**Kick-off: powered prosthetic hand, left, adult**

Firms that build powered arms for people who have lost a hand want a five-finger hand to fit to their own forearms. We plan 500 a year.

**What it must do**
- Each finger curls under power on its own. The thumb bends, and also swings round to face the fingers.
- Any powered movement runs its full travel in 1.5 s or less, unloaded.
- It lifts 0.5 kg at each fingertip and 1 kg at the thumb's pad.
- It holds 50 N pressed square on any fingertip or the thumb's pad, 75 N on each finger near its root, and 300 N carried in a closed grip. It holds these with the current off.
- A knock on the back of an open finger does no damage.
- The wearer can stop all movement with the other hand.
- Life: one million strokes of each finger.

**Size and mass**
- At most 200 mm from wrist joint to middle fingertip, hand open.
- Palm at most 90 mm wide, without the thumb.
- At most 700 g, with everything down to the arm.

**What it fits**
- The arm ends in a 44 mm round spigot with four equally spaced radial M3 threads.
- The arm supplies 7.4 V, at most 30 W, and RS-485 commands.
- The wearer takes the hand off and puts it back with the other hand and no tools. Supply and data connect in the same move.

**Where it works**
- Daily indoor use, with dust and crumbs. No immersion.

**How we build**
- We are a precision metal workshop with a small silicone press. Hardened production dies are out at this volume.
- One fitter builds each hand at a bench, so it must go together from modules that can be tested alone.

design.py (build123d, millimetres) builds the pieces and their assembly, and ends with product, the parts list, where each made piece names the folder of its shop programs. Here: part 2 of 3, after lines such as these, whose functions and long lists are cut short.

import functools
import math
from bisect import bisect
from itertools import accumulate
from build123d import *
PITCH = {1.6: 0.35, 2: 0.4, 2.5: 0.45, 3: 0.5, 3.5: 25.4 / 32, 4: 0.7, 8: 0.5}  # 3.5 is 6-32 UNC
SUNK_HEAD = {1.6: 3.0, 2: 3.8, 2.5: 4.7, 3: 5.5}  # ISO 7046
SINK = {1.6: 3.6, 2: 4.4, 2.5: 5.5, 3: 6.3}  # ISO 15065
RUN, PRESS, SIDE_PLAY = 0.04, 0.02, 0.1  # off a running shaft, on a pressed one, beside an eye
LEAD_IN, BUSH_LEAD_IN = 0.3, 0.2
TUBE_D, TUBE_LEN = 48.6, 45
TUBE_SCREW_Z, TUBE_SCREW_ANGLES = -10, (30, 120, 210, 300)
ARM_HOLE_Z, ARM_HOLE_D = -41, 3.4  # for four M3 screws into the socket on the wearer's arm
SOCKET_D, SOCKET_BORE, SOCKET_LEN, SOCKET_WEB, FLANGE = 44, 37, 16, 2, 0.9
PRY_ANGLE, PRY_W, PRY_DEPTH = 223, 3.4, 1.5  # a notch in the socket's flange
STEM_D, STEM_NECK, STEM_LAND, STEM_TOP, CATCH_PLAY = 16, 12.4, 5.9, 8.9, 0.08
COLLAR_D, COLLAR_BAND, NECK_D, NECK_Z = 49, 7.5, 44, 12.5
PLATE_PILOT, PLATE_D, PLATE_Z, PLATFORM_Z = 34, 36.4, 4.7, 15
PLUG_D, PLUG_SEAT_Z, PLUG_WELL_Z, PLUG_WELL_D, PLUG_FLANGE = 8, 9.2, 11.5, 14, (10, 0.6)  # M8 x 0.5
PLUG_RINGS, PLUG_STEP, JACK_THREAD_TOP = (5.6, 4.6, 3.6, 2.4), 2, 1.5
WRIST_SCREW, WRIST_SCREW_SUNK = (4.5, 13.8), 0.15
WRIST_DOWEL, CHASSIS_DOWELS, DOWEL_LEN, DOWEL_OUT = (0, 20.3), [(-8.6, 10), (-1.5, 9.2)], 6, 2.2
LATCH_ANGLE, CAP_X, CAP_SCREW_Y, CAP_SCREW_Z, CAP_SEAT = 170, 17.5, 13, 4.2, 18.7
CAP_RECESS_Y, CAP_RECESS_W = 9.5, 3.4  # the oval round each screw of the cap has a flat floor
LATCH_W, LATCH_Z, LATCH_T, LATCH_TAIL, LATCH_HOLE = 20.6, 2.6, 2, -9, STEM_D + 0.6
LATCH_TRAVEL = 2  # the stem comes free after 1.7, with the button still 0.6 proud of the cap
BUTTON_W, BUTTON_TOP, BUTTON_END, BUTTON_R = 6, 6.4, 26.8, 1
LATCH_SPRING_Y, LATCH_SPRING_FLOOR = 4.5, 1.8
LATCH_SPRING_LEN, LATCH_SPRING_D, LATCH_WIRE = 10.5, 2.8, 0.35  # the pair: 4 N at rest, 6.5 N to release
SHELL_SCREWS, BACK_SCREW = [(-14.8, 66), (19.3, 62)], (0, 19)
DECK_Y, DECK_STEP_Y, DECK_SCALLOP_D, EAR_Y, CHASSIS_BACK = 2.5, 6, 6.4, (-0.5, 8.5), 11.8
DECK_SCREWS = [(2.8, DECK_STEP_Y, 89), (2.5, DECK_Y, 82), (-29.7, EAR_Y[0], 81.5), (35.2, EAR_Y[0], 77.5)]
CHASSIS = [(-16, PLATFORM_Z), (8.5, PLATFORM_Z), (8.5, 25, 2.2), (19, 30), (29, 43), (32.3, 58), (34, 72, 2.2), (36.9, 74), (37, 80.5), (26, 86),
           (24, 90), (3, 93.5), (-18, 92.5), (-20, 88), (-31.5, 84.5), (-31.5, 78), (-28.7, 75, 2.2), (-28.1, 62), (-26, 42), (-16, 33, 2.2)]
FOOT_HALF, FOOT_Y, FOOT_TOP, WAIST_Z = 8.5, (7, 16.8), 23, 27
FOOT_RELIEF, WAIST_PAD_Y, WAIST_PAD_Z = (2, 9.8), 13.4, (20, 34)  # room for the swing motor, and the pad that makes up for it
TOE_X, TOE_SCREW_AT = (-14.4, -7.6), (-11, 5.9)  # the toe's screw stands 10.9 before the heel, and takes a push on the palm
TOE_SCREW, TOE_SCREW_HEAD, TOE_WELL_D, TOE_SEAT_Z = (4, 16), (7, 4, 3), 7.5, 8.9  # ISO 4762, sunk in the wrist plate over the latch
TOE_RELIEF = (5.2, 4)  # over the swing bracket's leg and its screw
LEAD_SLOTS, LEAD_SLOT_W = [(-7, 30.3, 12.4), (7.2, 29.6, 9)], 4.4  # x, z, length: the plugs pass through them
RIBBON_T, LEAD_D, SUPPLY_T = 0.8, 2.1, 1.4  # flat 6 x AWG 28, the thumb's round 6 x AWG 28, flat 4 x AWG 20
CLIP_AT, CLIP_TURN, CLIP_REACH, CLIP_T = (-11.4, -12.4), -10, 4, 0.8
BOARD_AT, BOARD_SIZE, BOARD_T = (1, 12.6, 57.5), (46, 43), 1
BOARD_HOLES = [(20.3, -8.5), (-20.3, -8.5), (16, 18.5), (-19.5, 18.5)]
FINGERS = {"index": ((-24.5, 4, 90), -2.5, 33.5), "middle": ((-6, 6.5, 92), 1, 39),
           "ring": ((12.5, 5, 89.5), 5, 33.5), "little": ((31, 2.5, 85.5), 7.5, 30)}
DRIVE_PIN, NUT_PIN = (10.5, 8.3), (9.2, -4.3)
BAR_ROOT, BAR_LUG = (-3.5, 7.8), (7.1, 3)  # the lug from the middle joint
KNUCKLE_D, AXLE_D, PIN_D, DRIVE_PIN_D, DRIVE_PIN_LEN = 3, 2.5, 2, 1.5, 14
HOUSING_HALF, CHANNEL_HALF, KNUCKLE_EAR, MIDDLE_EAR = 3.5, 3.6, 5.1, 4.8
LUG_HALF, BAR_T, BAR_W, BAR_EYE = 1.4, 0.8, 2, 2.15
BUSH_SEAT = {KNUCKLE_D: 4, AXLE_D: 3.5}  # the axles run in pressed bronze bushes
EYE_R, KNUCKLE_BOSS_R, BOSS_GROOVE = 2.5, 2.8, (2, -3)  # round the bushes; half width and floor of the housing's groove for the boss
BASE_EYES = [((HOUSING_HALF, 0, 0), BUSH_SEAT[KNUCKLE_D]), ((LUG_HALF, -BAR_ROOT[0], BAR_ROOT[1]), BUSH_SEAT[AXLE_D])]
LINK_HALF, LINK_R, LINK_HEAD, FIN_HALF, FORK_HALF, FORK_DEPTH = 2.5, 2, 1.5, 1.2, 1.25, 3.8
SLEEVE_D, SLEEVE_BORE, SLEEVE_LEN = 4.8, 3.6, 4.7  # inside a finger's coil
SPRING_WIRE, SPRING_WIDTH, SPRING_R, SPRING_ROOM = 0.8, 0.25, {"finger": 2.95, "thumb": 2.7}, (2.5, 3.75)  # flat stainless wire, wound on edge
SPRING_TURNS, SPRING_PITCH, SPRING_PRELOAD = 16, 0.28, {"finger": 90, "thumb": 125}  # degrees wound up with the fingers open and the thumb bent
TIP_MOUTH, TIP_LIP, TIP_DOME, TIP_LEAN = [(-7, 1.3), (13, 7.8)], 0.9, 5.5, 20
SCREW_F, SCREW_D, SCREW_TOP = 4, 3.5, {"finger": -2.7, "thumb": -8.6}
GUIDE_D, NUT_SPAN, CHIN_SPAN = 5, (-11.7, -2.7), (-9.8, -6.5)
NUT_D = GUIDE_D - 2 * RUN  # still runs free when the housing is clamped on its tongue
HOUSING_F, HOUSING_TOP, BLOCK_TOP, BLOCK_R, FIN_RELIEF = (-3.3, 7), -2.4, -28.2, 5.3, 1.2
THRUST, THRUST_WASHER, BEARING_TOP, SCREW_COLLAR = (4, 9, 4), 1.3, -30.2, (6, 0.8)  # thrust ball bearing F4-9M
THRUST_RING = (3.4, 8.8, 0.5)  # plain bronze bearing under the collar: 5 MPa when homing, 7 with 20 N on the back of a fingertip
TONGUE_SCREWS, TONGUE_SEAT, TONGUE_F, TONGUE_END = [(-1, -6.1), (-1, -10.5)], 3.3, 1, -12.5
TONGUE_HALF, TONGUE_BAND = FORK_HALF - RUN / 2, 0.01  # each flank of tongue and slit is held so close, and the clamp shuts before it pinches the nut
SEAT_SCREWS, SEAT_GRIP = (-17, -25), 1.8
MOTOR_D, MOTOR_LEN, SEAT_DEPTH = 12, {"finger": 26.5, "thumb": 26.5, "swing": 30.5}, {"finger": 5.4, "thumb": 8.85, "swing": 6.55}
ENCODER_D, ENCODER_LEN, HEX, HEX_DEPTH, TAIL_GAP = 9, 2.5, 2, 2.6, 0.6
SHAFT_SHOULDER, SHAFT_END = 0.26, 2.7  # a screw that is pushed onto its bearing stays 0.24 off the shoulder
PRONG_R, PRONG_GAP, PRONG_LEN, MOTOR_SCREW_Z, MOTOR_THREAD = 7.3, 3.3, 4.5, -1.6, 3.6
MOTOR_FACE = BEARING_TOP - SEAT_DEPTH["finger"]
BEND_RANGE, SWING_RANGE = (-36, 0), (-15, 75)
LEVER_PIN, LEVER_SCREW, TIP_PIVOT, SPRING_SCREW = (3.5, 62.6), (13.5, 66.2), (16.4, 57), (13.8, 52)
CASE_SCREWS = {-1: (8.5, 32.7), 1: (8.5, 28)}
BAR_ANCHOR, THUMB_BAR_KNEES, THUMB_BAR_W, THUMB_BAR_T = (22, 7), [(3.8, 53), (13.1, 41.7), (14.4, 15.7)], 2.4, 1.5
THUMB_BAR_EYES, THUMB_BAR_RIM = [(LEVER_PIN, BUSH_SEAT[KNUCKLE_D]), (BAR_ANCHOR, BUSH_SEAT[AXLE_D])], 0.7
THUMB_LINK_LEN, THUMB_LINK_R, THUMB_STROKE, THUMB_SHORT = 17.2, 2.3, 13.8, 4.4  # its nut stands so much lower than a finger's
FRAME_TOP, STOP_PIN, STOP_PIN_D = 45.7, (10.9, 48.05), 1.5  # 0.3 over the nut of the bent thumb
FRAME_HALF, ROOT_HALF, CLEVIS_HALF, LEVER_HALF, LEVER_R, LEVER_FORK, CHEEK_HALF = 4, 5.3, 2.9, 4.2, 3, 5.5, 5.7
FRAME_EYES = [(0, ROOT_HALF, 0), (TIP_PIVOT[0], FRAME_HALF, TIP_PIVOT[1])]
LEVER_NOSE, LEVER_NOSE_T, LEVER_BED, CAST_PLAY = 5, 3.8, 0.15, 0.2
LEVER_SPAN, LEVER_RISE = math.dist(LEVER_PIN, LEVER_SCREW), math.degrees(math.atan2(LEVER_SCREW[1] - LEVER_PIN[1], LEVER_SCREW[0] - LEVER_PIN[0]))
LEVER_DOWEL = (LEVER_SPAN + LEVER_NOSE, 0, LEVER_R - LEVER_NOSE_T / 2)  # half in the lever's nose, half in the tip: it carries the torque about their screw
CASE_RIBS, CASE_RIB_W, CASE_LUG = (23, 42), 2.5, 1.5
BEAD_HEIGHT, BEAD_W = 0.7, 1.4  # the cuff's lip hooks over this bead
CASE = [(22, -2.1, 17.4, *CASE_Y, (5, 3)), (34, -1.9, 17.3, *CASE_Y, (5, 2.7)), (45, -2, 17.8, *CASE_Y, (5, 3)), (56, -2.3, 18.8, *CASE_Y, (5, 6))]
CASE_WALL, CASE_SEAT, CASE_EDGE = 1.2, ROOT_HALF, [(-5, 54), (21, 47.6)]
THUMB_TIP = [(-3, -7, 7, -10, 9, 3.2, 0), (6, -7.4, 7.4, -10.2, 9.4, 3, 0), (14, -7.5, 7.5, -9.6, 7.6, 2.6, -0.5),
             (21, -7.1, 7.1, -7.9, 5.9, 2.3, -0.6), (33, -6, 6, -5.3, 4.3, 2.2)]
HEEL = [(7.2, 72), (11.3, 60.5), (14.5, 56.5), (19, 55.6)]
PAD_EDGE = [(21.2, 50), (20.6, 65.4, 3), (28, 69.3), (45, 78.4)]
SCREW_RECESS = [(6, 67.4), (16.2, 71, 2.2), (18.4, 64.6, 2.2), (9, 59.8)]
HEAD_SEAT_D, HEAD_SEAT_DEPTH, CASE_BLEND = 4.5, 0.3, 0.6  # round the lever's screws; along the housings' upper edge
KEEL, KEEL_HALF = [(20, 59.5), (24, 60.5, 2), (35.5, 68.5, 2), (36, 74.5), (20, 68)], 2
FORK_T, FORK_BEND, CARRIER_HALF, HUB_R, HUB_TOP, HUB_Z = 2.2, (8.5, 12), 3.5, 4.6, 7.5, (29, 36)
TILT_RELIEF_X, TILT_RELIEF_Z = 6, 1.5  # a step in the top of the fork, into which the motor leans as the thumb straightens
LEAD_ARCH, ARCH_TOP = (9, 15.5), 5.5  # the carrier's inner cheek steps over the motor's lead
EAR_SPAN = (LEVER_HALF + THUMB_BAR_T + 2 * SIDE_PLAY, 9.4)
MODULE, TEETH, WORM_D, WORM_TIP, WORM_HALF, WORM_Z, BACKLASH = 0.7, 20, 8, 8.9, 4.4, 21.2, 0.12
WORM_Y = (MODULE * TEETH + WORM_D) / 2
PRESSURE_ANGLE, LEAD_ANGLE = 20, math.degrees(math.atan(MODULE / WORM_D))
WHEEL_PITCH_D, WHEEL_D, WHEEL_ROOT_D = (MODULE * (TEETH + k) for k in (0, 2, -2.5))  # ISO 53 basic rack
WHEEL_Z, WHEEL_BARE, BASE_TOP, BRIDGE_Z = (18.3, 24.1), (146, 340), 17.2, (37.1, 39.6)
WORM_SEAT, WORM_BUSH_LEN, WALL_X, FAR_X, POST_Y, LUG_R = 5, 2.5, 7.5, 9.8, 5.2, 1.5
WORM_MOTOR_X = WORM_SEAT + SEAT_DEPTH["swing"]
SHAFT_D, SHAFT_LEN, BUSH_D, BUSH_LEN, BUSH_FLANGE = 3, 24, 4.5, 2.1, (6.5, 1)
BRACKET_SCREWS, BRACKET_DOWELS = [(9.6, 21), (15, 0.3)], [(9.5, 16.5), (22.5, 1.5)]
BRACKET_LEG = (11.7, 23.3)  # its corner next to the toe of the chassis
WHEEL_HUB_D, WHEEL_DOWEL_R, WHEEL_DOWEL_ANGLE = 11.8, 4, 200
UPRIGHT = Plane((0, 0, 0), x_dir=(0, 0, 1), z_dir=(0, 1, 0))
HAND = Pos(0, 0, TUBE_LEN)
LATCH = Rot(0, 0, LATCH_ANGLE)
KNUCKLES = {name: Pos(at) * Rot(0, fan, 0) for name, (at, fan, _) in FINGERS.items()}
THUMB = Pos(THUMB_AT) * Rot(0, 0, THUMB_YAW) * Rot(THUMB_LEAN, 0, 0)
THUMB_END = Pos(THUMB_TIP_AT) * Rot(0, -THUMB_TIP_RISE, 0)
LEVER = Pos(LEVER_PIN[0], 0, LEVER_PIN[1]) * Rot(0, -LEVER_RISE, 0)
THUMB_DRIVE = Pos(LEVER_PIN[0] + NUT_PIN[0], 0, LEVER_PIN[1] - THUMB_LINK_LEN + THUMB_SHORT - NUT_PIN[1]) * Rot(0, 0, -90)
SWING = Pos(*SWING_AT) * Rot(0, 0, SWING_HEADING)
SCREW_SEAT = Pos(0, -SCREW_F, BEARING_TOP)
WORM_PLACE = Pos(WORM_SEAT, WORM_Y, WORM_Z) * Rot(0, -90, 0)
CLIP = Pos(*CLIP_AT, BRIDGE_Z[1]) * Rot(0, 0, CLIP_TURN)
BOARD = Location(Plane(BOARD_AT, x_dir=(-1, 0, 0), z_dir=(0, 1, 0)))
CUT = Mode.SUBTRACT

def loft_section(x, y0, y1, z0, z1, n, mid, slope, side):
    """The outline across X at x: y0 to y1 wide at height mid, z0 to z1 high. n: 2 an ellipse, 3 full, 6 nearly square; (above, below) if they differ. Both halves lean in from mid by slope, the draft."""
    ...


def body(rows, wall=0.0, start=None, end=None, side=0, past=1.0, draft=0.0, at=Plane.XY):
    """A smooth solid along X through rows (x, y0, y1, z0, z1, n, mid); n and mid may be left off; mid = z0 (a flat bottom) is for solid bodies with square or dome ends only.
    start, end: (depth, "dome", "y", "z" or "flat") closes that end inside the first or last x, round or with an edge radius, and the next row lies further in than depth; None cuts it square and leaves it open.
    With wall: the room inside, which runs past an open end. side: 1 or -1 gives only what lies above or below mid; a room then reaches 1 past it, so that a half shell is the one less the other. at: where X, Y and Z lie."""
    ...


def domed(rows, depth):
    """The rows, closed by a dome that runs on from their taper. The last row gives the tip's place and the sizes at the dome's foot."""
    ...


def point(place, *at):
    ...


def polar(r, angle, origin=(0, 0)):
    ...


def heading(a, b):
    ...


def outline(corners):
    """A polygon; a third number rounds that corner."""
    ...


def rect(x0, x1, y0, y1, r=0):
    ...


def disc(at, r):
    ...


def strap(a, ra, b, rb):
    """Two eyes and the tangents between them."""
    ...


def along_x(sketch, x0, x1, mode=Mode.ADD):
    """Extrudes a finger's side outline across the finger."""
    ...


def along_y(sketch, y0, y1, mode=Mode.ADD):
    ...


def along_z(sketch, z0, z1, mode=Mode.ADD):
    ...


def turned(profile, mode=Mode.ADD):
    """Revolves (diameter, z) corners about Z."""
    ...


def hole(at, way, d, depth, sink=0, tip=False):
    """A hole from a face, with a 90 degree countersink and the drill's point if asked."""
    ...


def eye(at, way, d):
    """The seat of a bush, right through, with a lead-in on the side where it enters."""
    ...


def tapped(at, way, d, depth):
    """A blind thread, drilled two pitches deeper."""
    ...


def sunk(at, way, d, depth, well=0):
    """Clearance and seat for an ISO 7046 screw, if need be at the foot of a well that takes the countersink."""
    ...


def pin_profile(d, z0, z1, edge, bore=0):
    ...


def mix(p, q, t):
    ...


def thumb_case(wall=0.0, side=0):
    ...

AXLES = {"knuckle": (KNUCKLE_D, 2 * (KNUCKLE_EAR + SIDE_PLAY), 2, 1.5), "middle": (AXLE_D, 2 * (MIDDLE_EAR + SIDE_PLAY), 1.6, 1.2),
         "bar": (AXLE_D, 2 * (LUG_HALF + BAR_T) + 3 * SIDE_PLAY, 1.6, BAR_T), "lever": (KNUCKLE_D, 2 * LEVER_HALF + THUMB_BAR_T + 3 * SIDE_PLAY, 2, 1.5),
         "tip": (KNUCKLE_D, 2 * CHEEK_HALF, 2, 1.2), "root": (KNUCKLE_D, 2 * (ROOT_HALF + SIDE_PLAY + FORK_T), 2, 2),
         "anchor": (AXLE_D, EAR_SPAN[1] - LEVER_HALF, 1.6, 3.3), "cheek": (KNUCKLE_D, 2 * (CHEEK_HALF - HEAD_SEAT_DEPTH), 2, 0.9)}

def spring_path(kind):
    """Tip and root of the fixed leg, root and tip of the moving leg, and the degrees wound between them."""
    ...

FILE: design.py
def torsion_spring(kind):
    tip0, root0, root1, tip1, wound = spring_path(kind)
    count = math.ceil(wound / 180)
    rise, start = (root0.Z - root1.Z) / count, heading((0, 0), tuple(root1))
    coil = [Pos(0, 0, root1.Z + k * rise) * Rot(0, 0, start + k * wound / count) * Edge.make_helix(SPRING_PITCH, rise, SPRING_R[kind]) for k in range(count)]
    ends = [Plane(edge.position_at(t), x_dir=Vector(root.X, root.Y), z_dir=edge.tangent_at(t)) for edge, t, root in ((coil[0], 0, root1), (coil[-1], 1, root0))]
    wire = rect(-SPRING_WIRE / 2, SPRING_WIRE / 2, -SPRING_WIDTH / 2, SPRING_WIDTH / 2)
    with BuildPart() as spring:
        sweep(ends[0] * wire, Wire(coil), is_frenet=True)
        for end, leg in zip(ends, (tip1 - root1, tip0 - root0)):
            extrude(spring.faces().filter_by(GeomType.PLANE).sort_by_distance(end.origin)[0], leg.length)
    return spring.part


def make_spring_sleeve():
    with BuildPart() as sleeve:
        along_z(disc((0, 0), SLEEVE_D / 2), -SLEEVE_LEN / 2, SLEEVE_LEN / 2)
        hole((0, 0, -SLEEVE_LEN / 2), (0, 0, 1), SLEEVE_BORE, SLEEVE_LEN)
    return sleeve.part


def make_finger_spring():
    return torsion_spring("finger")


def make_thumb_spring():
    return torsion_spring("thumb")


# ---------------------------------------------------------------- thumb

def over_case():
    return outline([*CASE_EDGE, (CASE_EDGE[1][0], 62), (CASE_EDGE[0][0], 62)])


def case_seat(side):
    x, z = CASE_SCREWS[side]
    return x, CASE[0][4 if side > 0 else 3] - side * 0.1, z


def case_room(side):
    """The hollow of a housing half, round the boss that sits on the frame."""
    with BuildPart() as room:
        add(thumb_case(CASE_WALL, side))
        along_y(disc(CASE_SCREWS[side], 2), side * (CASE_SEAT + RUN), side * 12, CUT)
    return room.part


def case_ribs():
    """Two ribs of the outer half lie against the frame and reach into the inner half, so that neither can turn on its screw."""
    back = point(THUMB_DRIVE, 0, -SCREW_F, 0).X + BLOCK_R + CAST_PLAY
    with BuildPart() as ribs:
        for z, row in zip(CASE_RIBS, CASE[::2]):
            along_y(rect(back, row[2] - CASE_WALL - 1.5 * CAST_PLAY, z, z + CASE_RIB_W), 0, CASE_LUG)
            along_y(rect(back, row[2], z, z + CASE_RIB_W), row[3], 0)
        add(thumb_case(CASE_WALL / 3), mode=Mode.INTERSECT)
    return ribs.part


def thumb_housing_casting(side):
    (z, x0, x1, y0, y1, fullness), h = CASE[0], BEAD_HEIGHT
    with BuildPart() as half:
        extrude(Face(UPRIGHT * loft_section(z, x0 - h, x1 + h, y0 - h, y1 + h, fullness, 0, 0, side)), BEAD_W, dir=(0, 0, 1))
        add(thumb_case(0, side))
        along_y(over_case(), -12, 12, CUT)
        fillet(half.faces().sort_by(Axis.Z)[-1].edges().sort_by(SortBy.LENGTH)[-1], CASE_BLEND)
        add(case_room(side), mode=CUT)
        if side < 0:
            add(case_ribs())
    return half.part


def thumb_housing(side):
    with BuildPart() as half:
        add(thumb_housing_casting(side))
        sunk(case_seat(side), (0, -side, 0), 1.6, 4)
    return half.part


def make_outer_thumb_housing():
    return thumb_housing(-1)


def make_inner_thumb_housing():
    return thumb_housing(1)


@functools.cache
def thumb_tip_skin():
    return body(domed(THUMB_TIP, TIP_DOME), at=Plane(THUMB_END))


def pad_region():
    with BuildPart() as region:
        along_y(outline([*PAD_EDGE, (PAD_EDGE[-1][0], PAD_EDGE[0][1])]), -12, 12)
        along_y(outline(KEEL), -KEEL_HALF, KEEL_HALF, CUT)
    return region.part


def thumb_tip_outside():
    with BuildPart() as tip:
        add(thumb_tip_skin())
        add(pad_region(), mode=CUT)
        along_y(outline([(0, 80), *HEEL, (22, HEEL[-1][1]), (22, 45), (0, 45)]), -12, 12, CUT)
        for side in (-1, 1):
            along_y(outline(SCREW_RECESS), side * CHEEK_HALF, side * 12, CUT)
            along_y(disc(TIP_PIVOT, 3.2), side * CHEEK_HALF, side * 12, CUT)
        along_y(disc(TIP_PIVOT, 3.1), -CHEEK_HALF, CHEEK_HALF)
    return tip.part


def thumb_tip_room():
    """The pocket for the frame's clevis and the lever. Screw and dowel fix the lever; epoxy fills the casting's play over its flat back."""
    way = LEVER_RISE
    roof, wall = polar(LEVER_R + LEVER_BED, way + 90, LEVER_SCREW), TIP_PIVOT[0] + 3.5
    with BuildPart() as room:
        along_y(outline([polar(-20, way, roof), (*polar(LEVER_NOSE + 1.2, way, roof), 0.8), (wall, 61, 3), (wall, 52), polar(-20, way, (wall, 52))]),
                -LEVER_HALF - CAST_PLAY, LEVER_HALF + CAST_PLAY)
    return room.part


def make_thumb_tip():
    with BuildPart() as tip:
        add(thumb_tip_outside())
        add(thumb_tip_room(), mode=CUT)
        for at in (TIP_PIVOT, LEVER_SCREW):
            along_y(disc(at, KNUCKLE_D / 2), -12, 12, CUT)
        for side in (-1, 1):
            hole((LEVER_SCREW[0], side * CHEEK_HALF, LEVER_SCREW[1]), (0, -side, 0), HEAD_SEAT_D, HEAD_SEAT_DEPTH)
        hole(point(LEVER, *LEVER_DOWEL), Plane(LEVER).x_dir, PIN_D + RUN, DOWEL_LEN / 2 + 0.5, tip=True)
    return tip.part


def make_thumb_pad():
    with BuildPart() as pad:
        add(thumb_tip_skin())
        add(pad_region(), mode=Mode.INTERSECT)
    return pad.part


def make_thumb_lever():
    gap = LINK_HALF + SIDE_PLAY
    with BuildPart() as lever:
        along_y(strap((0, 0), LEVER_R, (LEVER_SPAN, 0), LEVER_R), -LEVER_HALF, LEVER_HALF)
        along_y(rect(LEVER_SPAN, LEVER_SPAN + LEVER_NOSE, LEVER_R - LEVER_NOSE_T, LEVER_R), -LEVER_HALF, LEVER_HALF)
        along_z(rect(-8, LEVER_FORK, -gap, gap), -5, 5, CUT)
        for x in (0, LEVER_SPAN):
            along_y(disc((x, 0), KNUCKLE_D / 2), -9, 9, CUT)
        hole(LEVER_DOWEL, (-1, 0, 0), PIN_D - PRESS, LEVER_NOSE)
    return lever.part


def make_thumb_bar():
    spots = [LEVER_PIN, *THUMB_BAR_KNEES, BAR_ANCHOR]
    with BuildSketch() as flat:
        with BuildLine() as spine:
            FilletPolyline(*spots, radius=6)
        SlotArc(spine.wire(), THUMB_BAR_W)
    with BuildPart() as bar:
        along_z(flat.sketch, 0, THUMB_BAR_T)
        for at, d in THUMB_BAR_EYES:
            along_z(disc(at, d / 2 + THUMB_BAR_RIM), 0, THUMB_BAR_T)
            hole((*at, 0), (0, 0, 1), d, THUMB_BAR_T)
    return bar.part


def make_thumb_frame():
    seat, front = THUMB_DRIVE * SCREW_SEAT, point(THUMB_DRIVE, 0, -HOUSING_F[1], BLOCK_TOP)
    face = point(seat, 0, 0, -SEAT_DEPTH["thumb"])
    back, prong, step, beam, mouth = face.X + BLOCK_R, face.X + PRONG_R, face.X - PRONG_R, face.X - MOTOR_D / 2 - SIDE_PLAY, face.Z - PRONG_LEN
    with BuildPart() as frame:
        along_y(outline([(beam, 3), (beam, mouth), (prong, mouth), (prong, face.Z + 2), (back, face.Z + 5, 3), (back, 49, 2.1), (18.6, 51.5), polar(2.9, -5, TIP_PIVOT),
                         polar(2.9, 150, TIP_PIVOT), (9.4, 50), (9.4, FRAME_TOP, 1.5), (front.X + 0.5, FRAME_TOP), (front.X, FRAME_TOP - 12), (front.X, front.Z),
                         (step, front.Z), (-3, 3)]), -FRAME_HALF, FRAME_HALF)
        along_y(disc(TIP_PIVOT, 2.9), -FRAME_HALF, FRAME_HALF)
        along_y(outline([(-3, -3, 2.9), (beam, -3, 2.5), (beam, mouth), (face.X + PRONG_GAP, mouth), (face.X + PRONG_GAP, front.Z), (step + 2.4, front.Z), (0, 18.6), (-3, 3)]),
                -ROOT_HALF, ROOT_HALF)
        for side, at in CASE_SCREWS.items():
            along_y(strap(at, 2, (at[0], front.Z - 2), 2), 0, side * CASE_SEAT)
            hole((at[0], 0, at[1]), (0, side, 0), 1.6, 9)
        along_y(rect(0, 25, FRAME_TOP, 65), -CLEVIS_HALF, CLEVIS_HALF, CUT)
        add(THUMB_DRIVE * nut_way(), mode=CUT)
        mount_motor("thumb", seat)
        for at in FRAME_EYES:
            eye(at, (0, -1, 0), BUSH_SEAT[KNUCKLE_D])
        for at, d in ((STOP_PIN, STOP_PIN_D - PRESS), (SPRING_SCREW, 1.6)):
            along_y(disc(at, d / 2), -9, 9, CUT)
        sunk((SPRING_SCREW[0], -FRAME_HALF, SPRING_SCREW[1]), (0, 1, 0), 1.6, FRAME_HALF)
    return frame.part


def swing_in_thumb():
    return THUMB.inverse() * SWING


def stop_lug():
    """The middle of the lug's round end, which meets a post of the bracket at each end of the swing."""
    low, high = SWING_RANGE
    return polar((WALL_X - LUG_R) / math.sin(math.radians(high - low) / 2), 90 - (low + high) / 2)


def make_thumb_carrier():
    swing, inner, room = swing_in_thumb(), ROOT_HALF + SIDE_PLAY, MOTOR_D / 2 + 0.3
    outer, hub = inner + FORK_T, tuple(point(swing, 0, 0, sum(HUB_Z) / 2))[:2]
    up, bow = point(swing, 0, 0, 1) - swing.position, lambda r: strap((FORK_BEND[0], 0), r, (FORK_BEND[1], 0), r)
    with BuildPart() as carrier:
        extrude(Plane(swing).offset(HUB_Z[0] - 2) * strap((0, 0), 2 * LUG_R, stop_lug(), LUG_R), 11, dir=up)
        along_z(rect(0, 50, 0, 40), -CARRIER_HALF, CARRIER_HALF, Mode.INTERSECT)
        along_z(strap((18.9, 5.1), 4.2, hub, HUB_R), -CARRIER_HALF, CARRIER_HALF)
        along_z(bow(room + FORK_T), -CARRIER_HALF, ARCH_TOP)
        along_z(rect(-9, 30, -12, EAR_SPAN[0]), CARRIER_HALF, ARCH_TOP, CUT)
        along_y(strap((0, 0), CARRIER_HALF, (FORK_BEND[0], 0), CARRIER_HALF), -outer, outer)
        along_z(rect(-9, FORK_BEND[0], -inner, inner), -9, 9, CUT)
        along_z(bow(room), -9, 9, CUT)
        along_z(strap((TILT_RELIEF_X, 0), room, (FORK_BEND[0], 0), room), TILT_RELIEF_Z, 9, CUT)
        along_z(rect(*LEAD_ARCH, 0, 12), -9, 0, CUT)
        along_y(strap((BAR_ANCHOR[0], 0), 2.4, BAR_ANCHOR, 2.4), *EAR_SPAN)
        along_z(disc(hub, HUB_R - 0.6), CARRIER_HALF, HUB_TOP)
        along_y(disc((0, 0), KNUCKLE_D / 2), -12, 12, CUT)
        along_y(disc(BAR_ANCHOR, AXLE_D / 2), 0, 12, CUT)
        hole(point(swing, 0, 0, HUB_Z[0]), -up, WHEEL_HUB_D + 0.6, 5)
        hole(point(swing, 0, 0, HUB_Z[1]), up, 11, 5)
        hole(point(swing, 0, 0, HUB_Z[1]), -up, SHAFT_D - PRESS, 9, sink=SHAFT_D + 0.6)
        hole(point(swing, *polar(WHEEL_DOWEL_R, WHEEL_DOWEL_ANGLE), HUB_Z[0]), up, PIN_D - PRESS, 3.4)
    return carrier.part

def make_swing_bracket():
    """A portal over the worm: its two posts are the stops of the swing."""
    mouth, near, boss, under_worm = WORM_MOTOR_X + PRONG_LEN, WORM_Y - PRONG_R, 3.8, WORM_Y - 2.6
    with BuildPart() as bracket:
        along_z(outline([(-FAR_X, POST_Y), (-boss, 0), (9, -0.6), (15, -2.4, 3), (24.7, -0.7, 2), (24.7, near, 2), (BRACKET_LEG[0], near), (*BRACKET_LEG, 2),
                         (WALL_X, BRACKET_LEG[1], 2), (WALL_X, under_worm, 1.6), (-FAR_X, under_worm)]), PLATFORM_Z, BASE_TOP)
        along_z(disc((0, 0), boss), PLATFORM_Z, BASE_TOP)
        along_z(rect(WALL_X, mouth, near, WORM_Y + PRONG_R), PLATFORM_Z, WORM_Z + BLOCK_R)
        along_x(outline([(-POST_Y, PLATFORM_Z), (-POST_Y, BRIDGE_Z[1]), (-WORM_Y, BRIDGE_Z[1]), (-WORM_Y, WORM_Z + BLOCK_R), (-WORM_Y - 4, WORM_Z + BLOCK_R),
                         (-WORM_Y - 4, WORM_Z - 2, 3), (-under_worm, PLATFORM_Z)]), -FAR_X, -WALL_X)
        along_z(rect(WALL_X, WORM_MOTOR_X, near, WORM_Y), PLATFORM_Z, BRIDGE_Z[1])
        along_z(outline([(-FAR_X, WORM_Y), (-FAR_X, POST_Y), polar(boss, 220), polar(boss, -55), (WORM_MOTOR_X, near), (WORM_MOTOR_X, WORM_Y)]), *BRIDGE_Z)
        along_z(disc((0, 0), boss), *BRIDGE_Z)
        mount_motor("swing", WORM_PLACE)
        hole((-WALL_X, WORM_Y, WORM_Z), (-1, 0, 0), BUSH_D, FAR_X - WALL_X)
        hole((0, 0, PLATFORM_Z), (0, 0, 1), BUSH_D, 30)
        for spots, d in ((BRACKET_SCREWS, 2.2), (BRACKET_DOWELS, PIN_D + RUN)):
            for at in spots:
                hole((*at, PLATFORM_Z), (0, 0, 1), d, DOWEL_OUT + 0.5)
        tapped(point(SWING.inverse() * CLIP, CLIP_REACH, 0, 0), (0, 0, -1), 1.6, 4)
    return bracket.part


def bush_profile():
    d, bore = BUSH_D + PRESS, SHAFT_D + RUN
    return [(bore, -BUSH_LEN), (d - 0.4, -BUSH_LEN), (d, 0.4 - BUSH_LEN), (d, 0), (BUSH_FLANGE[0], 0), BUSH_FLANGE, (bore, BUSH_FLANGE[1])]


def make_swing_bush():
    with BuildPart() as bush:
        turned(bush_profile())
    return bush.part


def tail_end(kind):
    return TAIL_GAP - SEAT_DEPTH[kind]


def hexagon(flats):
    return outline([polar(flats / math.sqrt(3), angle) for angle in range(0, 360, 60)])


def hex_socket(kind):
    """For the gearmotor's shaft, in the tail of a screw or worm."""
    hole((0, 0, tail_end(kind)), (0, 0, 1), HEX, HEX_DEPTH + 0.4, tip=True)
    along_z(hexagon(HEX), tail_end(kind), tail_end(kind) + HEX_DEPTH, CUT)


def worm_bush_profile():
    """Backs the worm's thrust bearing and guides its tail."""
    bore, d, top, bottom = THRUST[0] + RUN, THRUST[1] - RUN, -THRUST[2], -THRUST[2] - WORM_BUSH_LEN
    return [(bore, bottom), (d, bottom), (d, top - LEAD_IN), (d - 2 * LEAD_IN, top), (bore, top)]


def make_worm_bush():
    with BuildPart() as bush:
        turned(worm_bush_profile())
    return bush.part


def worm_profile():
    end, shoulder, tail = WORM_SEAT + FAR_X, WORM_SEAT + WALL_X - BUSH_FLANGE[1] - RUN, tail_end("swing")
    near, far, neck = WORM_SEAT - WORM_HALF, WORM_SEAT + WORM_HALF, SCREW_COLLAR[0]
    return [(0, end), (SHAFT_D - 0.6, end), (SHAFT_D, end - 0.3), (SHAFT_D, shoulder), (5, shoulder), (5, far), (WORM_TIP, far),
            (WORM_TIP, near), (neck, near), (neck, 0), (THRUST[0], 0), (THRUST[0], tail + 0.3), (THRUST[0] - 0.6, tail), (0, tail)]


def make_worm():
    lead, flank = math.pi * MODULE, math.tan(math.radians(PRESSURE_ANGLE))
    root, crest = WORM_D / 2 - 1.25 * MODULE, WORM_TIP / 2 + 0.1
    gap = lambda r: lead / 4 + (r - WORM_D / 2) * flank
    groove = Plane.XZ * outline([(root, -gap(root)), (crest, -gap(crest)), (crest, gap(crest)), (root, gap(root))])
    turn = Solid.sweep(groove.face(), Edge.make_helix(lead, lead, WORM_D / 2), is_frenet=True)
    with BuildPart() as worm:
        turned(worm_profile())
        for k in range(-3, 3):
            add(Pos(0, 0, WORM_SEAT + k * lead) * Rot(0, 0, -90) * turn, mode=CUT)
        hex_socket("swing")
    return worm.part


def gap_outline():
    """One gap between two involute flanks."""
    base, root, tip = WHEEL_PITCH_D / 2 * math.cos(math.radians(PRESSURE_ANGLE)), WHEEL_ROOT_D / 2, WHEEL_D / 2 + 0.2
    involute = lambda r: math.sqrt((r / base) ** 2 - 1) - math.acos(base / r)
    half = lambda r: 90 / TEETH + math.degrees(BACKLASH / WHEEL_PITCH_D + involute(r) - involute(WHEEL_PITCH_D / 2))
    left, right = ([polar(r, side * half(r)) for r in (mix(base, tip, (k / 5) ** 2) for k in range(6))] for side in (1, -1))
    with BuildSketch() as gap:
        with BuildLine():
            for flank in (left, right):
                Spline(*flank)
            Polyline(left[0], polar(root, half(base)), polar(root, -half(base)), right[0])
            Line(left[-1], right[-1])
        make_face()
    return gap.sketch


def tooth_gap():
    """Right-handed like the worm, and set over by its lead angle."""
    twist, section = math.degrees(2 * math.tan(math.radians(LEAD_ANGLE)) / WHEEL_PITCH_D), gap_outline()
    with BuildPart() as gap:
        loft([Pos(0, 0, z) * Rot(0, 0, twist * (z - WORM_Z)) * section for z in (WHEEL_Z[0] - 0.1, WORM_Z, WHEEL_Z[1] + 0.1)])
    return gap.part


def bare_arc():
    """The middle of the 4 mm cut that takes off the teeth which never meet the worm, and would chafe the boot."""
    return Edge.make_three_point_arc(*(polar(WHEEL_HUB_D / 2 + 2, angle) for angle in (WHEEL_BARE[0], sum(WHEEL_BARE) / 2, WHEEL_BARE[1])))


def make_worm_wheel():
    top, gap = HUB_Z[0], tooth_gap()
    with BuildSketch() as bare:
        SlotArc(bare_arc(), 4)
    with BuildPart() as wheel:
        along_z(disc((0, 0), WHEEL_D / 2), *WHEEL_Z)
        with PolarLocations(0, TEETH, start_angle=180 / TEETH):
            add(gap, mode=CUT)
        along_z(bare.sketch, *WHEEL_Z, CUT)
        along_z(disc((0, 0), WHEEL_HUB_D / 2), WHEEL_Z[1], top)
        hole((0, 0, top), (0, 0, -1), SHAFT_D, 12)
        hole((*polar(WHEEL_DOWEL_R, WHEEL_DOWEL_ANGLE), top), (0, 0, -1), PIN_D - PRESS, 12)
    return wheel.part


# ---------------------------------------------------------------- screw drive

def motor_seat(kind):
    """Seat of the F4-9M bearing, from its shoulder down, and the gearmotor's socket between two prongs, with a screw through each."""
    face = -SEAT_DEPTH[kind]
    mouth = face - PRONG_LEN
    with BuildPart() as seat:
        turned([(0, 0), (THRUST[1], 0), (THRUST[1], face), (MOTOR_D, face), (MOTOR_D, mouth), (0, mouth)])
        along_z(rect(-PRONG_R, PRONG_R, -PRONG_GAP, PRONG_GAP), mouth, face)
    return seat.part


def motor_screws(kind, seat):
    """Seat and inward way of the two screws that hold and clock a gearmotor."""
    return [(point(seat, 0, side * PRONG_R, MOTOR_SCREW_Z - SEAT_DEPTH[kind]), seat.position - point(seat, 0, side, 0)) for side in (-1, 1)]


def mount_motor(kind, seat):
    add(seat * motor_seat(kind), mode=CUT)
    for at, way in motor_screws(kind, seat):
        sunk(at, way, 1.6, 2, well=4)


def nut_way():
    """The nut's guide bore, and the slot for its fin, which runs on so that the nut's chin lands flat on the block."""
    with BuildPart() as way:
        along_z(disc((0, -SCREW_F), GUIDE_D / 2), BEARING_TOP, HOUSING_TOP)
        along_y(rect(-FORK_HALF, FORK_HALF, BLOCK_TOP - FIN_RELIEF, HOUSING_TOP + 2, 1), -HOUSING_F[1] - 6, -SCREW_F)
    return way.part


def make_drive_housing():
    back, front = HOUSING_F
    with BuildPart() as housing:
        along_x(rect(back, front, BLOCK_TOP, HOUSING_TOP), -HOUSING_HALF, HOUSING_HALF)
        along_x(rect(back, SCREW_F + PRONG_R, MOTOR_FACE - PRONG_LEN, BLOCK_TOP), -BLOCK_R, BLOCK_R)
        add(nut_way(), mode=CUT)
        mount_motor("finger", SCREW_SEAT)
        hole((0, -SCREW_F, HOUSING_TOP), (0, 0, -1), GUIDE_D, 1, sink=GUIDE_D + 0.6)
        along_y(strap((0, 0), FORK_HALF, (0, TONGUE_END), FORK_HALF), -SCREW_F, -back, CUT)
        along_x(rect(-BOSS_GROOVE[0], *BOSS_GROOVE, 0), -9, 9, CUT)
        for f, u in TONGUE_SCREWS:
            hole((-HOUSING_HALF, -f, u), (1, 0, 0), 1.8, HOUSING_HALF, sink=SINK[1.6] + 2 * (HOUSING_HALF - TONGUE_SEAT))
            hole((0, -f, u), (1, 0, 0), 1.6, HOUSING_HALF)
        for u in SEAT_SCREWS:
            hole((0, -back, u), (0, -1, 0), 2, SCREW_F - back)
    return housing.part


def make_knuckle_base():
    back = HOUSING_F[0]
    with BuildPart() as base:
        along_x(outline([(back, HOUSING_TOP), (6, HOUSING_TOP), (6, -1.8), (2, 2.8, 2.5), (back, 2.8)]), -HOUSING_HALF, HOUSING_HALF)
        along_x(disc((0, 0), KNUCKLE_BOSS_R) & rect(-3, 3, -3, 0), -HOUSING_HALF, HOUSING_HALF)
        along_x(strap((-0.6, 1), 2.6, BAR_ROOT, EYE_R), -LUG_HALF, LUG_HALF)
        along_x(outline([(back, HOUSING_TOP), (back, TONGUE_END, 1), (TONGUE_F, TONGUE_END, 1), (TONGUE_F, HOUSING_TOP)]), -TONGUE_HALF, TONGUE_HALF)
        for at, d in BASE_EYES:
            eye(at, (-1, 0, 0), d)
        for at in TONGUE_SCREWS:
            along_x(disc(at, 1.7 / 2), -9, 9, CUT)
    return base.part


def lead_screw_profile(kind):
    """Thread, journal and collar. The thumb's screw works both ways, so it has a journal for a second ball bearing under the collar."""
    top, (bore, _, height), (collar, thick), end = SCREW_TOP[kind] - BEARING_TOP, THRUST, SCREW_COLLAR, tail_end(kind)
    tail = [(bore, -height - thick), (bore, end + 0.3), (bore - 0.6, end)] if kind == "thumb" else []
    return [(0, top), (SCREW_D - 1, top), (SCREW_D, top - 0.5), (SCREW_D, -THRUST_WASHER), (bore, -THRUST_WASHER - 0.3), (bore, -height),
            (collar, -height), (collar, -height - thick), *tail, (0, end)]


def make_lead_screw(kind="finger"):
    with BuildPart() as screw:
        turned(lead_screw_profile(kind))
        hex_socket(kind)
    return screw.part


def make_thumb_lead_screw():
    return make_lead_screw("thumb")


def make_thrust_ring():
    bore, d, thick = THRUST_RING
    with BuildPart() as bearing:
        along_z(disc((0, 0), d / 2), 0, thick)
        hole((0, 0, 0), (0, 0, 1), bore, thick)
    return bearing.part


def make_drive_nut():
    f, eye, bottom, top = NUT_PIN[0], NUT_PIN[1] + LINK_R, CHIN_SPAN[0], NUT_SPAN[1]
    with BuildPart() as nut:
        along_z(disc((0, -SCREW_F), NUT_D / 2), *NUT_SPAN)
        along_x(outline([(SCREW_F, bottom), (f + LINK_R, bottom), (f + LINK_R, eye), (f - LINK_R, eye), (f - LINK_R, top), (SCREW_F, top)]), -FIN_HALF, FIN_HALF)
        along_x(rect(f - 0.8, f + LINK_R, *CHIN_SPAN), -LINK_HALF, LINK_HALF)
        along_z(disc((0, -SCREW_F), SCREW_D / 2), *NUT_SPAN, CUT)
        along_x(disc(NUT_PIN, (PIN_D + 0.05) / 2), -9, 9, CUT)
    return nut.part


# ---------------------------------------------------------------- chassis and board

def in_cradle(name, sketch):
    """A sketch drawn about a finger's knuckle, laid on the chassis."""
    (x, _, z), fan, _ = FINGERS[name]
    return Pos(x, z) * Rot(0, 0, -fan) * sketch


def seat_screws():
    return [point(place, 0, SEAT_GRIP - HOUSING_F[0], u) for place in KNUCKLES.values() for u in SEAT_SCREWS]


def lead_slots():
    """The ends of the slots in which the leads of wrist, middle and ring finger pass the chassis."""
    return [[(x + side * (length - LEAD_SLOT_W) / 2, z) for side in (-1, 1)] for x, z, length in LEAD_SLOTS]


def make_chassis():
    with BuildPart() as chassis:
        along_y(outline(CHASSIS), EAR_Y[0], WAIST_PAD_Y)
        for span in ((0, WAIST_PAD_Z[0]), (WAIST_PAD_Z[1], 99)):
            along_y(rect(-40, 45, *span), CHASSIS_BACK, WAIST_PAD_Y, CUT)
        along_y(outline([(-40, 0), (45, 0), (45, 70), (30, 70), (30, 99), (-24, 99), (-24, 73), (-40, 73)]), EAR_Y[0], DECK_Y, CUT)
        along_y(outline([(-24, 85), (3, 87.5), (30, 81), (30, 99), (-24, 99)]), DECK_Y, DECK_STEP_Y, CUT)
        hole(DECK_SCREWS[0], (0, -1, 0), DECK_SCALLOP_D, DECK_STEP_Y - DECK_Y)
        along_y(rect(-40, 45, 0, WAIST_Z), DECK_Y, FOOT_Y[0], CUT)
        along_y(rect(FOOT_RELIEF[0], 45, 0, WAIST_Z + 3), DECK_Y, FOOT_RELIEF[1], CUT)
        along_y(rect(-FOOT_HALF, FOOT_HALF, PLATFORM_Z, FOOT_TOP), CHASSIS_BACK, FOOT_Y[1])
        for name, ((_, y, _), _, _) in FINGERS.items():
            floor, half, wide, tail = y - HOUSING_F[0], HOUSING_HALF + RUN, MOTOR_D / 2 + 0.3, MOTOR_FACE - MOTOR_LEN["finger"]
            for room in (rect(-half, half, BLOCK_TOP, 0), rect(-wide, wide, tail - 8, BLOCK_TOP + 2.6, 2.1), rect(-7, 7, -5, 15, 1.6)):
                along_y(in_cradle(name, room), EAR_Y[0], floor, CUT)
            along_y(in_cradle(name, rect(-7, 7, 0, 15, 1.6)), floor, CHASSIS_BACK, CUT)
        along_y(rect(*TOE_X, PLATFORM_Z, WAIST_Z), DECK_Y, CHASSIS_BACK)
        hole((*TOE_SCREW_AT, PLATFORM_Z), (0, 0, 1), TOE_SCREW[0], WAIST_Z - PLATFORM_Z)
        hole(point(SWING, *BRACKET_SCREWS[0], PLATFORM_Z), (0, 0, 1), *TOE_RELIEF)
        for x0, x1 in ((-45, -27.4), (32.9, 45)):
            along_y(rect(x0, x1, 50, 99), EAR_Y[1], CHASSIS_BACK, CUT)
        for at in (point(BOARD, *at) for at in BOARD_HOLES):
            along_y(disc((at.X, at.Z), 1.8), CHASSIS_BACK, at.Y)
            tapped(at, (0, -1, 0), 1.6, 4)
        for at in DECK_SCREWS:
            sunk(at, (0, 1, 0), 1.6, 13)
        for at in seat_screws():
            sunk(at, (0, -1, 0), 2, 3, well=5)
        for x, z in SHELL_SCREWS:
            tapped((x, DECK_Y, z), (0, 1, 0), 2, 6.5)
        tapped((BACK_SCREW[0], FOOT_Y[1], BACK_SCREW[1]), (0, -1, 0), 2, 5.5)
        for side in (-1, 1):
            tapped((side * WRIST_SCREW[0], WRIST_SCREW[1], PLATFORM_Z), (0, 0, 1), 3, 5)
        for at in CHASSIS_DOWELS:
            hole((*at, PLATFORM_Z), (0, 0, 1), PIN_D + RUN, DOWEL_OUT + 0.5)
        for a, b in lead_slots():
            along_y(strap(a, LEAD_SLOT_W / 2, b, LEAD_SLOT_W / 2), DECK_Y, WAIST_PAD_Y, CUT)
    return chassis.part


def make_control_board():
    w, h = BOARD_SIZE
    with BuildPart() as board:
        along_z(rect(-w / 2, w / 2, -h / 2, h / 2), 0, BOARD_T)
        for at in BOARD_HOLES:
            hole((*at, 0), (0, 0, 1), 1.8, BOARD_T)
    return board.part


# ---------------------------------------------------------------- wrist

def tube_screws(z=TUBE_SCREW_Z):
    """Seat and inward way of each radial screw."""
    return [(Vector(*polar(TUBE_D / 2 - 0.15, a), z), Vector(*polar(-1, a))) for a in TUBE_SCREW_ANGLES]


def tube_profile():
    return pin_profile(TUBE_D, -TUBE_LEN, 0, 0.3, SOCKET_D)[:-1] + [(SOCKET_D + 0.8, 0), (SOCKET_D, -0.4)]


def make_forearm_tube():
    with BuildPart() as tube:
        turned(tube_profile())
        for at, way in tube_screws():
            sunk(at, way, 2.5, 4)
        for at, way in tube_screws(ARM_HOLE_Z):
            hole(at - way, way, ARM_HOLE_D, 5)
    return tube.part


def socket_profile():
    d, stem, catch, core = SOCKET_D - 2 * RUN, STEM_D - RUN, LATCH_Z + LATCH_T + CATCH_PLAY, PLUG_D - PITCH[PLUG_D]
    return [(SOCKET_BORE, -SOCKET_LEN), (d - 1, -SOCKET_LEN), (d, 0.5 - SOCKET_LEN), (d, 0), (COLLAR_D, 0), (COLLAR_D, FLANGE - 0.2), (COLLAR_D - 0.4, FLANGE),
            (stem, FLANGE), (stem, LATCH_Z - 0.2), (STEM_NECK, LATCH_Z - 0.2), (STEM_NECK, catch), (stem, catch), (stem, STEM_LAND), (STEM_NECK - 0.4, STEM_TOP),
            (core, STEM_TOP), (core, JACK_THREAD_TOP + 1), (PLUG_D, JACK_THREAD_TOP + 1), (PLUG_D, -SOCKET_WEB), (SOCKET_BORE, -SOCKET_WEB)]


def pry_notch():
    return (*polar((COLLAR_D + PRY_W) / 2 - PRY_DEPTH, PRY_ANGLE), FLANGE)


def make_wrist_socket():
    with BuildPart() as socket:
        turned(socket_profile())
        for at, way in tube_screws():
            hole(at, way, 2.5, 7)
        hole((*WRIST_DOWEL, FLANGE), (0, 0, -1), PIN_D - PRESS, 3.5)
        hole(pry_notch(), (0, 0, -1), PRY_W, FLANGE)
    return socket.part


def collar_profile():
    return [(STEM_D + 0.6, FLANGE), (COLLAR_D - 0.4, FLANGE), (COLLAR_D, FLANGE + 0.2), (COLLAR_D, COLLAR_BAND), (NECK_D, NECK_Z), (PLATE_PILOT + 0.8, NECK_Z),
            (PLATE_PILOT, NECK_Z - 0.4), (PLATE_PILOT, PLATE_Z), (STEM_D, PLATE_Z), (STEM_D, FLANGE + 0.3)]


def wrist_screws():
    return [(i * WRIST_SCREW[0], j * WRIST_SCREW[1]) for j in (-1, 1) for i in (-1, 1)]


def make_wrist_collar():
    """Drawn with the release button toward +x."""
    half = LATCH_W / 2 + SIDE_PLAY
    with BuildPart() as collar:
        turned(collar_profile())
        along_z(rect(CAP_X, 30, -25, 25), 0, COLLAR_BAND, CUT)
        along_z(rect(LATCH_TAIL - LATCH_TRAVEL, 12, -half, half, 1.6), LATCH_Z, PLATE_Z, CUT)
        along_x(rect(-half - 1.1, half + 1.1, LATCH_Z, LATCH_Z + 3, 1.1), 10, CAP_X, CUT)
        for side in (-1, 1):
            y = side * LATCH_SPRING_Y
            along_z(rect(LATCH_TAIL - LATCH_SPRING_LEN - 0.75, LATCH_TAIL + 0.9, y - 1.6, y + 1.6, 1.5), LATCH_SPRING_FLOOR, NECK_Z, CUT)
            tapped((CAP_X, side * CAP_SCREW_Y, CAP_SCREW_Z), (-1, 0, 0), 1.6, 3.6)
        for at in wrist_screws():
            hole(point(LATCH.inverse(), *at, FLANGE), (0, 0, 1), 3.2, PLATE_Z - FLANGE, sink=SINK[3] + 2 * WRIST_SCREW_SUNK)
        hole(point(LATCH.inverse(), *WRIST_DOWEL, FLANGE), (0, 0, 1), PIN_D + 0.1, 3, tip=True)
    return collar.part


def button_section(play=0.0):
    half = BUTTON_W / 2 + play
    return rect(-half, half, LATCH_Z - play, BUTTON_TOP + play, BUTTON_R + play)


def make_latch_cap():
    with BuildPart() as cap:
        along_z(disc((0, 0), COLLAR_D / 2), FLANGE, COLLAR_BAND - 0.1)
        along_z(rect(CAP_X, 30, -16.6, 16.6), 0, NECK_Z, Mode.INTERSECT)
        along_x(button_section(SIDE_PLAY), CAP_X, 30, CUT)
        for side in (-1, 1):
            hole((CAP_X, side * CAP_SCREW_Y, CAP_SCREW_Z), (1, 0, 0), 1.8, 9)
            along_x(strap((side * CAP_RECESS_Y, CAP_SCREW_Z), CAP_RECESS_W / 2, (side * CAP_SCREW_Y, CAP_SCREW_Z), CAP_RECESS_W / 2), CAP_SEAT, 30, CUT)
    return cap.part


def make_wrist_latch():
    """The chamfer round its hole steers the blade under the stem's head."""
    half, step = BUTTON_W / 2, CAP_X + LATCH_TRAVEL + 0.2
    with BuildPart() as latch:
        along_z(rect(CAP_X, step, -half, half), LATCH_Z, LATCH_Z + LATCH_T)
        along_z(outline([(step, -half), (BUTTON_END, -half, 0.8), (BUTTON_END, half, 0.8), (step, half)]), LATCH_Z, BUTTON_TOP)
        along_x(button_section(), CAP_X, BUTTON_END, Mode.INTERSECT)
        along_z(rect(LATCH_TAIL, CAP_X, -LATCH_W / 2, LATCH_W / 2, 2), LATCH_Z, LATCH_Z + LATCH_T)
        hole((LATCH_TRAVEL, 0, LATCH_Z + LATCH_T), (0, 0, -1), LATCH_HOLE, LATCH_T, sink=LATCH_HOLE + 2 * LEAD_IN)
    return latch.part


def make_latch_spring():
    with BuildPart() as spring:
        along_z(disc((0, 0), LATCH_SPRING_D / 2), 0, LATCH_SPRING_LEN)
        hole((0, 0, 0), (0, 0, 1), LATCH_SPRING_D - 2 * LATCH_WIRE, LATCH_SPRING_LEN)
    return spring.part


def plate_profile():
    pilot, room = PLATE_PILOT - RUN, STEM_D + RUN
    return [(room, PLATE_Z), (pilot - 1.2, PLATE_Z), (pilot, PLATE_Z + 0.6), (pilot, NECK_Z + 0.1), (PLATE_D, NECK_Z + 0.1), (PLATE_D, PLATFORM_Z - 0.3),
            (PLATE_D - 0.6, PLATFORM_Z), (PLUG_WELL_D, PLATFORM_Z), (PLUG_WELL_D, PLUG_WELL_Z), (PLUG_D, PLUG_WELL_Z), (PLUG_D, PLUG_SEAT_Z), (room, PLUG_SEAT_Z)]


def plate_dowels():
    return [point(SWING, *at, PLATFORM_Z) for at in BRACKET_DOWELS] + [Vector(*at, PLATFORM_Z) for at in CHASSIS_DOWELS]


def make_wrist_plate():
    with BuildPart() as plate:
        turned(plate_profile())
        for x, y in wrist_screws():
            if y > 0:
                hole((x, y, PLATE_Z), (0, 0, 1), 3.2, 12)
            else:
                tapped((x, y, PLATE_Z), (0, 0, 1), 3, 7)
        hole((*TOE_SCREW_AT, PLATE_Z), (0, 0, 1), TOE_SCREW[0] + 0.3, 12)
        hole((*TOE_SCREW_AT, PLATE_Z), (0, 0, 1), TOE_WELL_D, TOE_SEAT_Z - PLATE_Z)
        for at in BRACKET_SCREWS:
            tapped(point(SWING, *at, PLATFORM_Z), (0, 0, -1), 2, 4.6)
        for at in plate_dowels():
            hole(at, (0, 0, -1), PIN_D - PRESS, DOWEL_LEN - DOWEL_OUT + 0.3)
    return plate.part


# ---------------------------------------------------------------- bought parts

def make_gearmotor(kind):
    """The case, from its face down, with four tapped holes round its front plate."""
    d, tail = MOTOR_D - RUN, -MOTOR_LEN[kind]
    with BuildPart() as case:
        turned([(3, 0), (d - 0.6, 0), (d, -0.3), (d, tail + ENCODER_LEN + 0.5), (d - 1, tail + ENCODER_LEN), (ENCODER_D, tail + ENCODER_LEN),
                (ENCODER_D, tail + 0.4), (ENCODER_D - 0.8, tail), (0, tail), (0, -2), (3, -2)])
        for angle in range(0, 360, 90):
            hole((*polar(MOTOR_D / 2, angle), MOTOR_SCREW_Z), (*polar(-1, angle), 0), 1.6, MOTOR_THREAD)
    return case.part


def make_gearmotor_shaft():
    with BuildPart() as shaft:
        along_z(disc((0, 0), (3 - RUN) / 2), -2, SHAFT_SHOULDER)
        along_z(hexagon(HEX - RUN), 0, SHAFT_END)
    return shaft.part


def make_housing_washer():
    with BuildPart() as washer:
        turned(pin_profile(THRUST[1], -THRUST_WASHER, 0, 0.15, THRUST[0] + 0.2))
    return washer.part


def make_shaft_washer():
    """With the balls and their cage."""
    with BuildPart() as washer:
        turned(pin_profile(THRUST[1] - 0.2, -THRUST[2], -THRUST_WASHER - RUN, 0.15, THRUST[0]))
    return washer.part


def contact_steps():
    """Four rings, each narrower than the last, so that none brushes another's contact on the way in."""
    return [(d, PLUG_SEAT_Z - (k + end) * PLUG_STEP) for k, d in enumerate(PLUG_RINGS) for end in (0, 1)]


def make_wrist_plug():
    (flange, thick), steps = PLUG_FLANGE, contact_steps()
    with BuildPart() as plug:
        turned([(0, PLUG_WELL_Z + thick), (flange, PLUG_WELL_Z + thick), (flange, PLUG_WELL_Z), (PLUG_D, PLUG_WELL_Z), (PLUG_D, PLUG_SEAT_Z), *steps, (0, steps[-1][1])])
    return plug.part


def make_wrist_jack():
    """With a keyed socket underneath for the lead of the arm."""
    (flange, _), steps, nose, tail = PLUG_FLANGE, [(d, z + STEM_TOP - PLUG_SEAT_Z) for d, z in contact_steps()], PLUG_D - 0.7, -SOCKET_WEB - 6
    with BuildPart() as jack:
        turned([(0, tail), (flange, tail), (flange, -SOCKET_WEB), (PLUG_D, -SOCKET_WEB), (PLUG_D, JACK_THREAD_TOP), (nose, JACK_THREAD_TOP), (nose, STEM_TOP),
                *steps, (0, steps[-1][1])])
        along_z(outline([(-3, -2.5), (3, -2.5), (3, 1.5), (2, 2.5), (-3, 2.5)]), tail, tail + 4.5, CUT)
    return jack.part


def make_lead_clip():
    r, half = LEAD_D / 2 + 0.5, CLIP_REACH / 2
    with BuildPart() as clip:
        along_y(rect(0, CLIP_REACH + half, 0, CLIP_T), -half, half)
        along_y(outline([(-r, 0), (r, 0), (r, 2 * r, 1), (-r, 2 * r, 1)]), -half, half)
        along_y(disc((0, r), LEAD_D / 2), -half, half, CUT)
        hole((CLIP_REACH, 0, 0), (0, 0, 1), 1.8, CLIP_T)
    return clip.part


def make_dowel(d, length):
    with BuildPart() as pin:
        turned(pin_profile(d, 0, length, d / 10))
    return pin.part


def make_sunk_screw(d, length):
    """ISO 7046, from the top of its head."""
    head = SUNK_HEAD[d]
    with BuildPart() as screw:
        turned([(0, 0), (head, 0), (head, (head - SINK[d]) / 2), (d, (d - SINK[d]) / 2), (d, 0.2 - length), (d - 0.4, -length), (0, -length)])
        recess = outline([(-0.3 * head, 0), (-0.1 * d, -0.5 * d), (0.1 * d, -0.5 * d), (0.3 * head, 0)])
        along_x(recess, -d / 8, d / 8, CUT)
        along_y(recess, -d / 8, d / 8, CUT)
    return screw.part


def make_toe_screw():
    """ISO 4762, from under its head."""
    (d, length), (head, height, key) = TOE_SCREW, TOE_SCREW_HEAD
    with BuildPart() as screw:
        turned([(0, height), (head - 0.8, height), (head, height - 0.4), (head, 0), (d, 0), (d, 0.4 - length), (d - 0.8, -length), (0, -length)])
        along_z(hexagon(key), height / 2, height, CUT)
    return screw.part


def make_slotted_screw(d, length):
    """ISO 1207, from under its head."""
    head, height = {1.6: (3, 1.1), 2: (3.8, 1.3)}[d]
    with BuildPart() as screw:
        turned([(0, height), (head, height), (head, 0), (d, 0), (d, 0.2 - length), (d - 0.4, -length), (0, -length)])
        fillet(screw.edges().filter_by(GeomType.CIRCLE).sort_by(Axis.Z)[-1], height / 2)
        along_z(rect(-head, head, -d / 8, d / 8), height / 2, height, CUT)
    return screw.part


# ---------------------------------------------------------------- where each copy sits, in the order of assembly

PLACES, BODIES, JOINS, JOINTS, LOOPS, COUPLES, SPRINGS, DRIVES, TOOLS = {}, {"palm": []}, [], [], [], [], [], [], []
GEARMOTORS = {"finger": "Gearmotor", "thumb": "Thumb gearmotor", "swing": "Swing gearmotor"}
UP, DOWN, FRONT, BACK, LEFT, RIGHT = (0, 0, 1), (0, 0, -1), (0, -1, 0), (0, 1, 0), (-1, 0, 0), (1, 0, 0)


def world(place, *at):
    return list(point(HAND * place, *at))


def way_of(place, way):
    return list(point(place, *way) - place.position)

def facing(at, way):
    return Location(Plane(at, z_dir=way))


class Bench:
    """Steps of assembly. A copy comes in along a direction of its own."""

    def __init__(self, name=None):
        self.name, self.steps = name, []

    def put(self, pieces, bodies, place, way=UP, travel=15, **words):
        names = []
        for piece, owner in zip(pieces.split(" + "), bodies.split(" + ")):
            PLACES.setdefault(piece, []).append(HAND * place)
            names.append(f"{piece}-{len(PLACES[piece])}")
            BODIES.setdefault(owner, []).append(names[-1])
        self.steps.append({"put": names, **({} if "path" in words or "in_place" in words else {"from": way_of(place, way), "travel": travel}), **words})
        return names if len(names) > 1 else names[0]

    def take(self, other, way=UP, travel=15, **words):
        self.steps += [{"group": other.name, "steps": other.steps}, {"put": ["@" + other.name], **({} if "path" in words else {"from": list(way), "travel": travel}), **words}]

    def bush(self, kind, owner, holder, place):
        JOINS.append([self.put(f"{kind.title()} bush", owner, place, DOWN), holder, "press"])

    def axle(self, kind, owner, holder, place):
        _, length, thread, _ = AXLES[kind]
        JOINS.append([self.put(f"{kind.title()} axle", owner, place, travel=20), holder, "press"])
        for turn in (0, 180):
            self.put("Pivot screw" if thread == 2 else "Small pivot screw", owner, place * Rot(turn, 0, 30) * Pos(0, 0, length / 2), travel=5)


def hinge(name, on, moves, place, **words):
    JOINTS.append({"name": name, "type": "hinge", "on": on, "moves": moves, "at": world(place, 0, 0, 0), "axis": way_of(place, UP), **words})


def close_loop(first, second, place):
    LOOPS.append({"between": [first, second], "at": world(place, 0, 0, 0), "axis": way_of(place, UP)})


def fit_thrust_bearing(bench, rotor, on, place, travel):
    bench.put("Thrust housing washer + Thrust shaft washer", f"{on} + {rotor}", place, travel=travel)


def fit_motor(bench, kind, rotor, on, seat):
    piece, face = GEARMOTORS[kind], seat * Pos(0, 0, -SEAT_DEPTH[kind])
    motor = bench.put(f"{piece} + {piece} shaft", f"{on} + {rotor}", face, DOWN, 30)
    for at, way in motor_screws(kind, seat):
        bench.put("Motor screw", on, facing(at, -way), travel=6)
    hinge(rotor, on, rotor, face)
    return motor


def fit_screw_drive(bench, kind, name, on, place, stroke):
    """Each collar lies between two thrust bearings, so that no push reaches the gearhead's shaft. A finger's screw is pushed only at a stall or at rest, and its second bearing is plain."""
    rotor, seat, is_thumb = f"{name} screw", place * SCREW_SEAT, kind == "thumb"
    aside = Bench(rotor)
    screw = aside.put("Thumb lead screw" if is_thumb else "Lead screw", rotor, seat)
    fit_thrust_bearing(aside, rotor, on, seat, 35)
    if is_thumb:
        fit_thrust_bearing(aside, rotor, on, seat * Pos(0, 0, -2 * THRUST[2] - SCREW_COLLAR[1]) * Rot(180, 0, 0), 10)
    bench.take(aside, way_of(seat, DOWN), 55)
    if not is_thumb:
        bench.put("Thrust ring", on, seat * Pos(0, 0, -SEAT_DEPTH[kind]), DOWN)
    motor = fit_motor(bench, kind, rotor, on, seat)
    place = place * Pos(0, 0, -THUMB_SHORT * is_thumb)
    nut = bench.put("Drive nut", f"{name} nut", place, travel=25)
    JOINTS.append({"name": f"{name} nut", "type": "slide", "on": on, "moves": f"{name} nut", "at": world(place, 0, -SCREW_F, sum(NUT_SPAN) / 2),
                   "axis": way_of(place, DOWN), "range": [0, stroke]})
    COUPLES.append({"follows": rotor, "drive": f"{name} nut", "ratio": 360 / PITCH[SCREW_D], "between": [screw, nut]})
    return motor
